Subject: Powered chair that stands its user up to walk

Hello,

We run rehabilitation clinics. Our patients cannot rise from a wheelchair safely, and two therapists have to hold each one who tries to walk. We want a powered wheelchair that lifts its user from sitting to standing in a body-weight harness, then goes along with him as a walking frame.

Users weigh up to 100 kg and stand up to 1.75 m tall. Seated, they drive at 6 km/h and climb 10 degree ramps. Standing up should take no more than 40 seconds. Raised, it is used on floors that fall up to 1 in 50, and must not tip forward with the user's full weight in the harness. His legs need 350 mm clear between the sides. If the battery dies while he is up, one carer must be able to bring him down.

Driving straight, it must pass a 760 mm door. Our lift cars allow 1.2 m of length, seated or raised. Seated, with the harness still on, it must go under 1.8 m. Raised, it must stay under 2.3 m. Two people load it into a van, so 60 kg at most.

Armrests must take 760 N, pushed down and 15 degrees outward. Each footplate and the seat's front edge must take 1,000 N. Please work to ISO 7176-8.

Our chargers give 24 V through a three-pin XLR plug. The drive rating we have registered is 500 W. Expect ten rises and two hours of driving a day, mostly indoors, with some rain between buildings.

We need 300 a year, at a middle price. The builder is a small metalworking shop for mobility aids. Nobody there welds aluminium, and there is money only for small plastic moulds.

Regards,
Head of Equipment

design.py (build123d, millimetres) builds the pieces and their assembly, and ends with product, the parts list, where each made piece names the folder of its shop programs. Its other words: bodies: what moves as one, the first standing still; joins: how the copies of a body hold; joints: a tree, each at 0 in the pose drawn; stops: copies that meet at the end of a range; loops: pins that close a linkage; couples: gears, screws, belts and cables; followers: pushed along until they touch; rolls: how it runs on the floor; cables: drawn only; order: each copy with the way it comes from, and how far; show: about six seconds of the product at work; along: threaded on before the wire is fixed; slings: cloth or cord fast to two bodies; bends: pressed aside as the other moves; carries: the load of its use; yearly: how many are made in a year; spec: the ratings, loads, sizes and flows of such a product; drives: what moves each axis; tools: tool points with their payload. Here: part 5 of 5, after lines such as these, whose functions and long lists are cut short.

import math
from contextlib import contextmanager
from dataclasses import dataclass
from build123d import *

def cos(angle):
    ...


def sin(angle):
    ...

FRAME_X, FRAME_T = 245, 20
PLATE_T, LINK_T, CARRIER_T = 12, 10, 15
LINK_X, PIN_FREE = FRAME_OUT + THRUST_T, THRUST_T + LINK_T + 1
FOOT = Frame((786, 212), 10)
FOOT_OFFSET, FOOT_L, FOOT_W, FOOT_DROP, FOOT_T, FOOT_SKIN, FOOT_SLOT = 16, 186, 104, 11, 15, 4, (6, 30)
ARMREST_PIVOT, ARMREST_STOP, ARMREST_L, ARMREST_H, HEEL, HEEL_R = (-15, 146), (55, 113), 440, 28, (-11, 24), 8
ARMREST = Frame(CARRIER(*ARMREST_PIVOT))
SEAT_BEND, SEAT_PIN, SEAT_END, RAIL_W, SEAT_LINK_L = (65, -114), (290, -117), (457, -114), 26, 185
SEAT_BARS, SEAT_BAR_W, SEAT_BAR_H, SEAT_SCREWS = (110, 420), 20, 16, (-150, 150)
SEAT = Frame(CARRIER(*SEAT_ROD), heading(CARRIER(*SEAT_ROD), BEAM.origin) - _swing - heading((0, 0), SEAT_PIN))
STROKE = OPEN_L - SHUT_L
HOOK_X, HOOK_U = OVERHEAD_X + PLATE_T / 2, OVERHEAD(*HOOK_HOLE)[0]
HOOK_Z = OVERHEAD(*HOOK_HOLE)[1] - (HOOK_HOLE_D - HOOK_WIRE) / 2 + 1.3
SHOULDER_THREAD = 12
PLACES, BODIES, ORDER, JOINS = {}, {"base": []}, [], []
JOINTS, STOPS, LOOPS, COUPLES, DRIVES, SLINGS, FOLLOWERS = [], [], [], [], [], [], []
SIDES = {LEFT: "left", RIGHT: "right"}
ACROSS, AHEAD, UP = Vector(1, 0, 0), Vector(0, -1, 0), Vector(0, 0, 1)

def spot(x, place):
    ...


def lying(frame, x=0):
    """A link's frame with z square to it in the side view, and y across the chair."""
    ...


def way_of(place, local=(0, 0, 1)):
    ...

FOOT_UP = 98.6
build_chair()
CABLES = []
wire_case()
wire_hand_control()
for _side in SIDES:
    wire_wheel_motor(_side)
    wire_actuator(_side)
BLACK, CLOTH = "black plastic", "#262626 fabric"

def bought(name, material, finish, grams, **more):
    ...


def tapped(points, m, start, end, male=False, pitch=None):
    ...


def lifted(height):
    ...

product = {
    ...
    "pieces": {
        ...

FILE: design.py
        "Bush 16": bought("flanged plain bush 16 x 18 x 12, flange 24, plastic", "filled pa6 with solid lubricant", "dark grey plastic", 1.2),
        "Pivot bush": bought("flanged plain bush 16 x 18 x 10, flange 24, plastic", "filled pa6 with solid lubricant", "dark grey plastic", 1),
        "Thrust washer": bought("nylon washer 16.3 x 26 x 3", "PA6", BLACK, 1.1),
        "Shoulder screw 10x20": bought("low-head shoulder screw 10 x 20, M8, 12.9, zinc flake, with thread lock", "alloy steel 12.9", "zinc steel", 21, threads=tapped([(0, 0)], 8, 0, -SHOULDER_THREAD, male=True)),
        "Shoulder screw 10x100": bought("low-head shoulder screw 10 x 100, M8, 12.9, zinc flake", "alloy steel 12.9", "zinc steel", 70, threads=tapped([(0, 0)], 8, 0, -SHOULDER_THREAD, male=True)),
        "Hinge sleeve": bought("nylon spacer sleeve 10.3 x 18 x 20", "PA6", BLACK, 4),
        "Hinge spacer": bought("spacer sleeve 10.2 x 14 x 10", "mild steel S235", "zinc steel", 5.7),
        "Washer M10": {"bought": "ISO7089 M10"},
        "Disc spring": bought("disc spring DIN 2093 C, 20 x 10.2 x 0.5, 254 N", "spring steel 51CrV4", "phosphated, dark grey", 0.91, flexible=True),
        "Stem spacer": bought("spacer sleeve 12.2 x 16 x 38", "mild steel S235", "zinc steel", 25),
        "Hub spacer": bought("spacer sleeve 8.2 x 12 x 26", "mild steel S235", "zinc steel", 12),
        "Axle spacer": bought("spacer sleeve 8.2 x 12 x 8", "mild steel S235", "zinc steel", 4),
        "Spring pin 3x30": bought("slotted spring pin ISO 8752 3 x 30", "spring steel", "blackened steel", 1),
        "Coiled pin 3x22": bought("coiled spring pin ISO 8748 3 x 22, heavy duty", "spring steel", "blackened steel", 0.9),
        "Washer M8": bought("heavy washer DIN 6340 M8", "steel C45", "blackened steel", 11),
        "Washer M6": bought("large washer ISO 7093 M6", "mild steel S235", "zinc steel", 3),
        "Bearing 608 outer ring": {"bought": "BEARING 608"},
        "Bearing 608 inner ring": {"bought": "BEARING 608"},
        "Bearing 6001 outer ring": {"bought": "BEARING 6001"},
        "Bearing 6001 inner ring": {"bought": "BEARING 6001"},
        "Lock nut M8": {"bought": "ISO7040 M8"},
        "Lock nut M12": {"bought": "ISO7040 M12"},
        "Insert M3": {"bought": "INSERT M3x4"},
        "Standoff": {"bought": "STANDOFF M3x8"},
        "Cap screw M4x12": {"bought": "ISO4762 M4x12"},
        "Cap screw M5x8": {"bought": "ISO4762 M5x8"},
        "Cap screw M6x30": {"bought": "ISO4762 M6x30"},
        "Cap screw M6x40": {"bought": "ISO4762 M6x40"},
        "Cap screw M8x75": {"bought": "ISO4762 M8x75"},
        "Cap screw M12x90": {"bought": "ISO4762 M12x90"},
        "Button screw M3x6": {"bought": "ISO7380 M3x6"},
        "Button screw M3x8": {"bought": "ISO7380 M3x8"},
        "Button screw M3x12": {"bought": "ISO7380 M3x12"},
        "Button screw M4x8": {"bought": "ISO7380 M4x8"},
        "Button screw M4x16": {"bought": "ISO7380 M4x16"},
        "Button screw M5x25": {"bought": "ISO7380 M5x25"},
        "Button screw M6x12": {"bought": "ISO7380 M6x12"},
        "Button screw M6x16": {"bought": "ISO7380 M6x16"},
        "Button screw M6x20": {"bought": "ISO7380 M6x20"},
        "Button screw M8x20": {"bought": "ISO7380 M8x20 with thread lock"},
        "Button screw M8x25": {"bought": "ISO7380 M8x25"},
        "Button screw M8x30": {"bought": "ISO7380 M8x30"},
        "Countersunk screw M4x12": {"bought": "ISO10642 M4x12"},
        "Countersunk screw M6x20": {"bought": "ISO10642 M6x20"},
        "Countersunk screw M6x30": {"bought": "ISO10642 M6x30"},
        "Countersunk screw M8x20": {"bought": "ISO10642 M8x20 with thread lock"},
        "Countersunk screw M8x30": {"bought": "ISO10642 M8x30"},
        "Countersunk screw M10x55": {"bought": "ISO10642 M10x55"},
        "Set screw M4x8": {"bought": "ISO4026 M4x8"},
        "Tapping screw 2.9x9.5": {"bought": "TAPPING 2.9x9.5"},
        "Tapping screw 3.5x13": {"bought": "TAPPING 3.5x13"},
    },
    "bodies": BODIES,
    "joins": JOINS,
    "joints": JOINTS,
    "stops": STOPS,
    "loops": LOOPS,
    "couples": COUPLES,
    "slings": SLINGS,
    "followers": FOLLOWERS,
    "bends": [["Joystick gaiter-1", "Joystick-1"]],
    "drives": DRIVES,
    "tools": [{"on": f"Snap hook-{k}", "at": [side * HOOK_X, -HOOK_U, HOOK_Z], "payload_kg": 50} for k, side in enumerate(SIDES, 1)],
    "rolls": {"along": list(AHEAD), "wheels": [["left wheel", "Drive tyre-1"], ["right wheel", "Drive tyre-2"],
                                               ["left caster wheel", "Caster tyre-1"], ["right caster wheel", "Caster tyre-2"]]},
    #   24 V, 15 A from its auxiliary output to the lift board (2 x 1.5 mm2, 15 A blade fuse); 24 V, 4 A to and from the hand control and its charging socket;
    #   24 V straight from the battery rail to the lift board's spare inlet (2 x 1 mm2, 10 A blade fuse), for the lowering button alone;
    #   5 V, 50 mA from a regulator on each board, for its controller, the encoders and the joystick; 3.3 V for the lift board's tilt sensor.
    # Wheel motors, their Hall sensors and brakes: drive controller, 30 A peak each, one 7 mm cable each through a gland, with an in-line plug.
    # Lift motors and encoders: the lift board's relays set the way, and a MOSFET for each side ramps the speed, keeps the sides in step and
    #   limits the current (2.8 A rated, 5.6 A peak each); one 5 mm cable each through a gland and the rear leg. At rest the relays short the motor.
    #   Over the last 100 mm down, where the sleeves pass the beams, they run at half speed and back off on a rise of 0.4 A.
    # Limit switches: each feeds the coil (15 mA) of the relay that drives toward it, so the ram can back off. The lower ones also zero the counts, and
    #   only when both are pressed does the lift board close the drive controller's speed-limit input: raised, the chair keeps to 0.4 m/s and 0.5 m/s2.
    # Tilt sensor, with a gyroscope that tells slope from braking: over 2 degrees it bars raising, and if the frame is raised the lift board lets
    #   the drive controller's inhibit input fall open, which stops the chair and sounds the horn. Lowering stays free.
    # Joystick, keys and horn: keypad board, then the 5 mm lead under the right armrest, down the lift arm and the leg, between two in-line plugs.
    # Lift buttons: three cores of that lead, straight to the lift board, where they feed the master relay's coil: letting go cuts both lift motors.
    #   A button that is down at power-up or while the driving signal is on counts for nothing. Raising halts after 25 mm, with the seat at
    #   10 degrees and the hooks 35 higher; a fresh press takes it on only if the motors' current shows that the user's weight has left the seat.
    # Lowering button, on the back of the case: its two poles run both rams down to their limit switches in 20 s, past the breaker, drive controller,
    #   hand control, master relay, processor and MOSFETs. With a dead battery it runs from the charger.
    # Stop: the off key has its own core to the drive controller's stop input, whose main relay cuts wheels and lift and drops the brakes. A resistor
    #   across the key ends that core, so a broken core or a parted plug stops the chair too.
    #   The main switch works the battery's on-off input, whose protection board cuts every rail. There is no fan.
    "cables": CABLES,
    "order": ORDER,
    "carries": [{"on": ["Snap hook-1", "Snap hook-2"], "newtons": 1000}],
    "show": [{"move": lifted(0), "seconds": 2}, {"move": {"roll": 400}, "seconds": 1},
             {"move": {**lifted(STROKE), "left footplate": FOOT_UP, "right footplate": FOOT_UP}, "seconds": 2.5}, {"move": {"roll": 900}, "seconds": 1.5}],
    # hanging freely at full height, a 100 kg user tips it forward at about 9 degrees. That takes 29 J on the level and 18 J on the 2 degrees
    # that are allowed raised (24 and 15 J with his feet on the footplates); at the raised speed it carries 12 J.
    # Loads: a 100 kg user on an armrest (760 N, 15 degrees outward) and on a footplate, after ISO 7176-8, and square to the seat's front edge.
    "spec": {"grams": 47000, "size": [690, 1000, 2000], "volts": 24, "watts": 500,
             "loads": [{"on": "Armrest bar-1", "newtons": 760, "way": [sin(15), 0, -cos(15)], "at": list(spot(LINK_X + LINK_T / 2, ARMREST(400, ARMREST_H / 2)))},
                       {"on": "Footplate-1", "newtons": 1000, "way": list(-UP), "at": list(spot(FRAME_X - FOOT_OFFSET - FOOT_L / 2, FOOT(0, -FOOT_DROP)))},
                       {"on": "Seat bar-2", "newtons": 1000, "way": list(-way_of(lying(SEAT))), "at": list(spot(0, SEAT(SEAT_BARS[1], SEAT_END[1] + SEAT_BAR_H / 2)))}]},
}
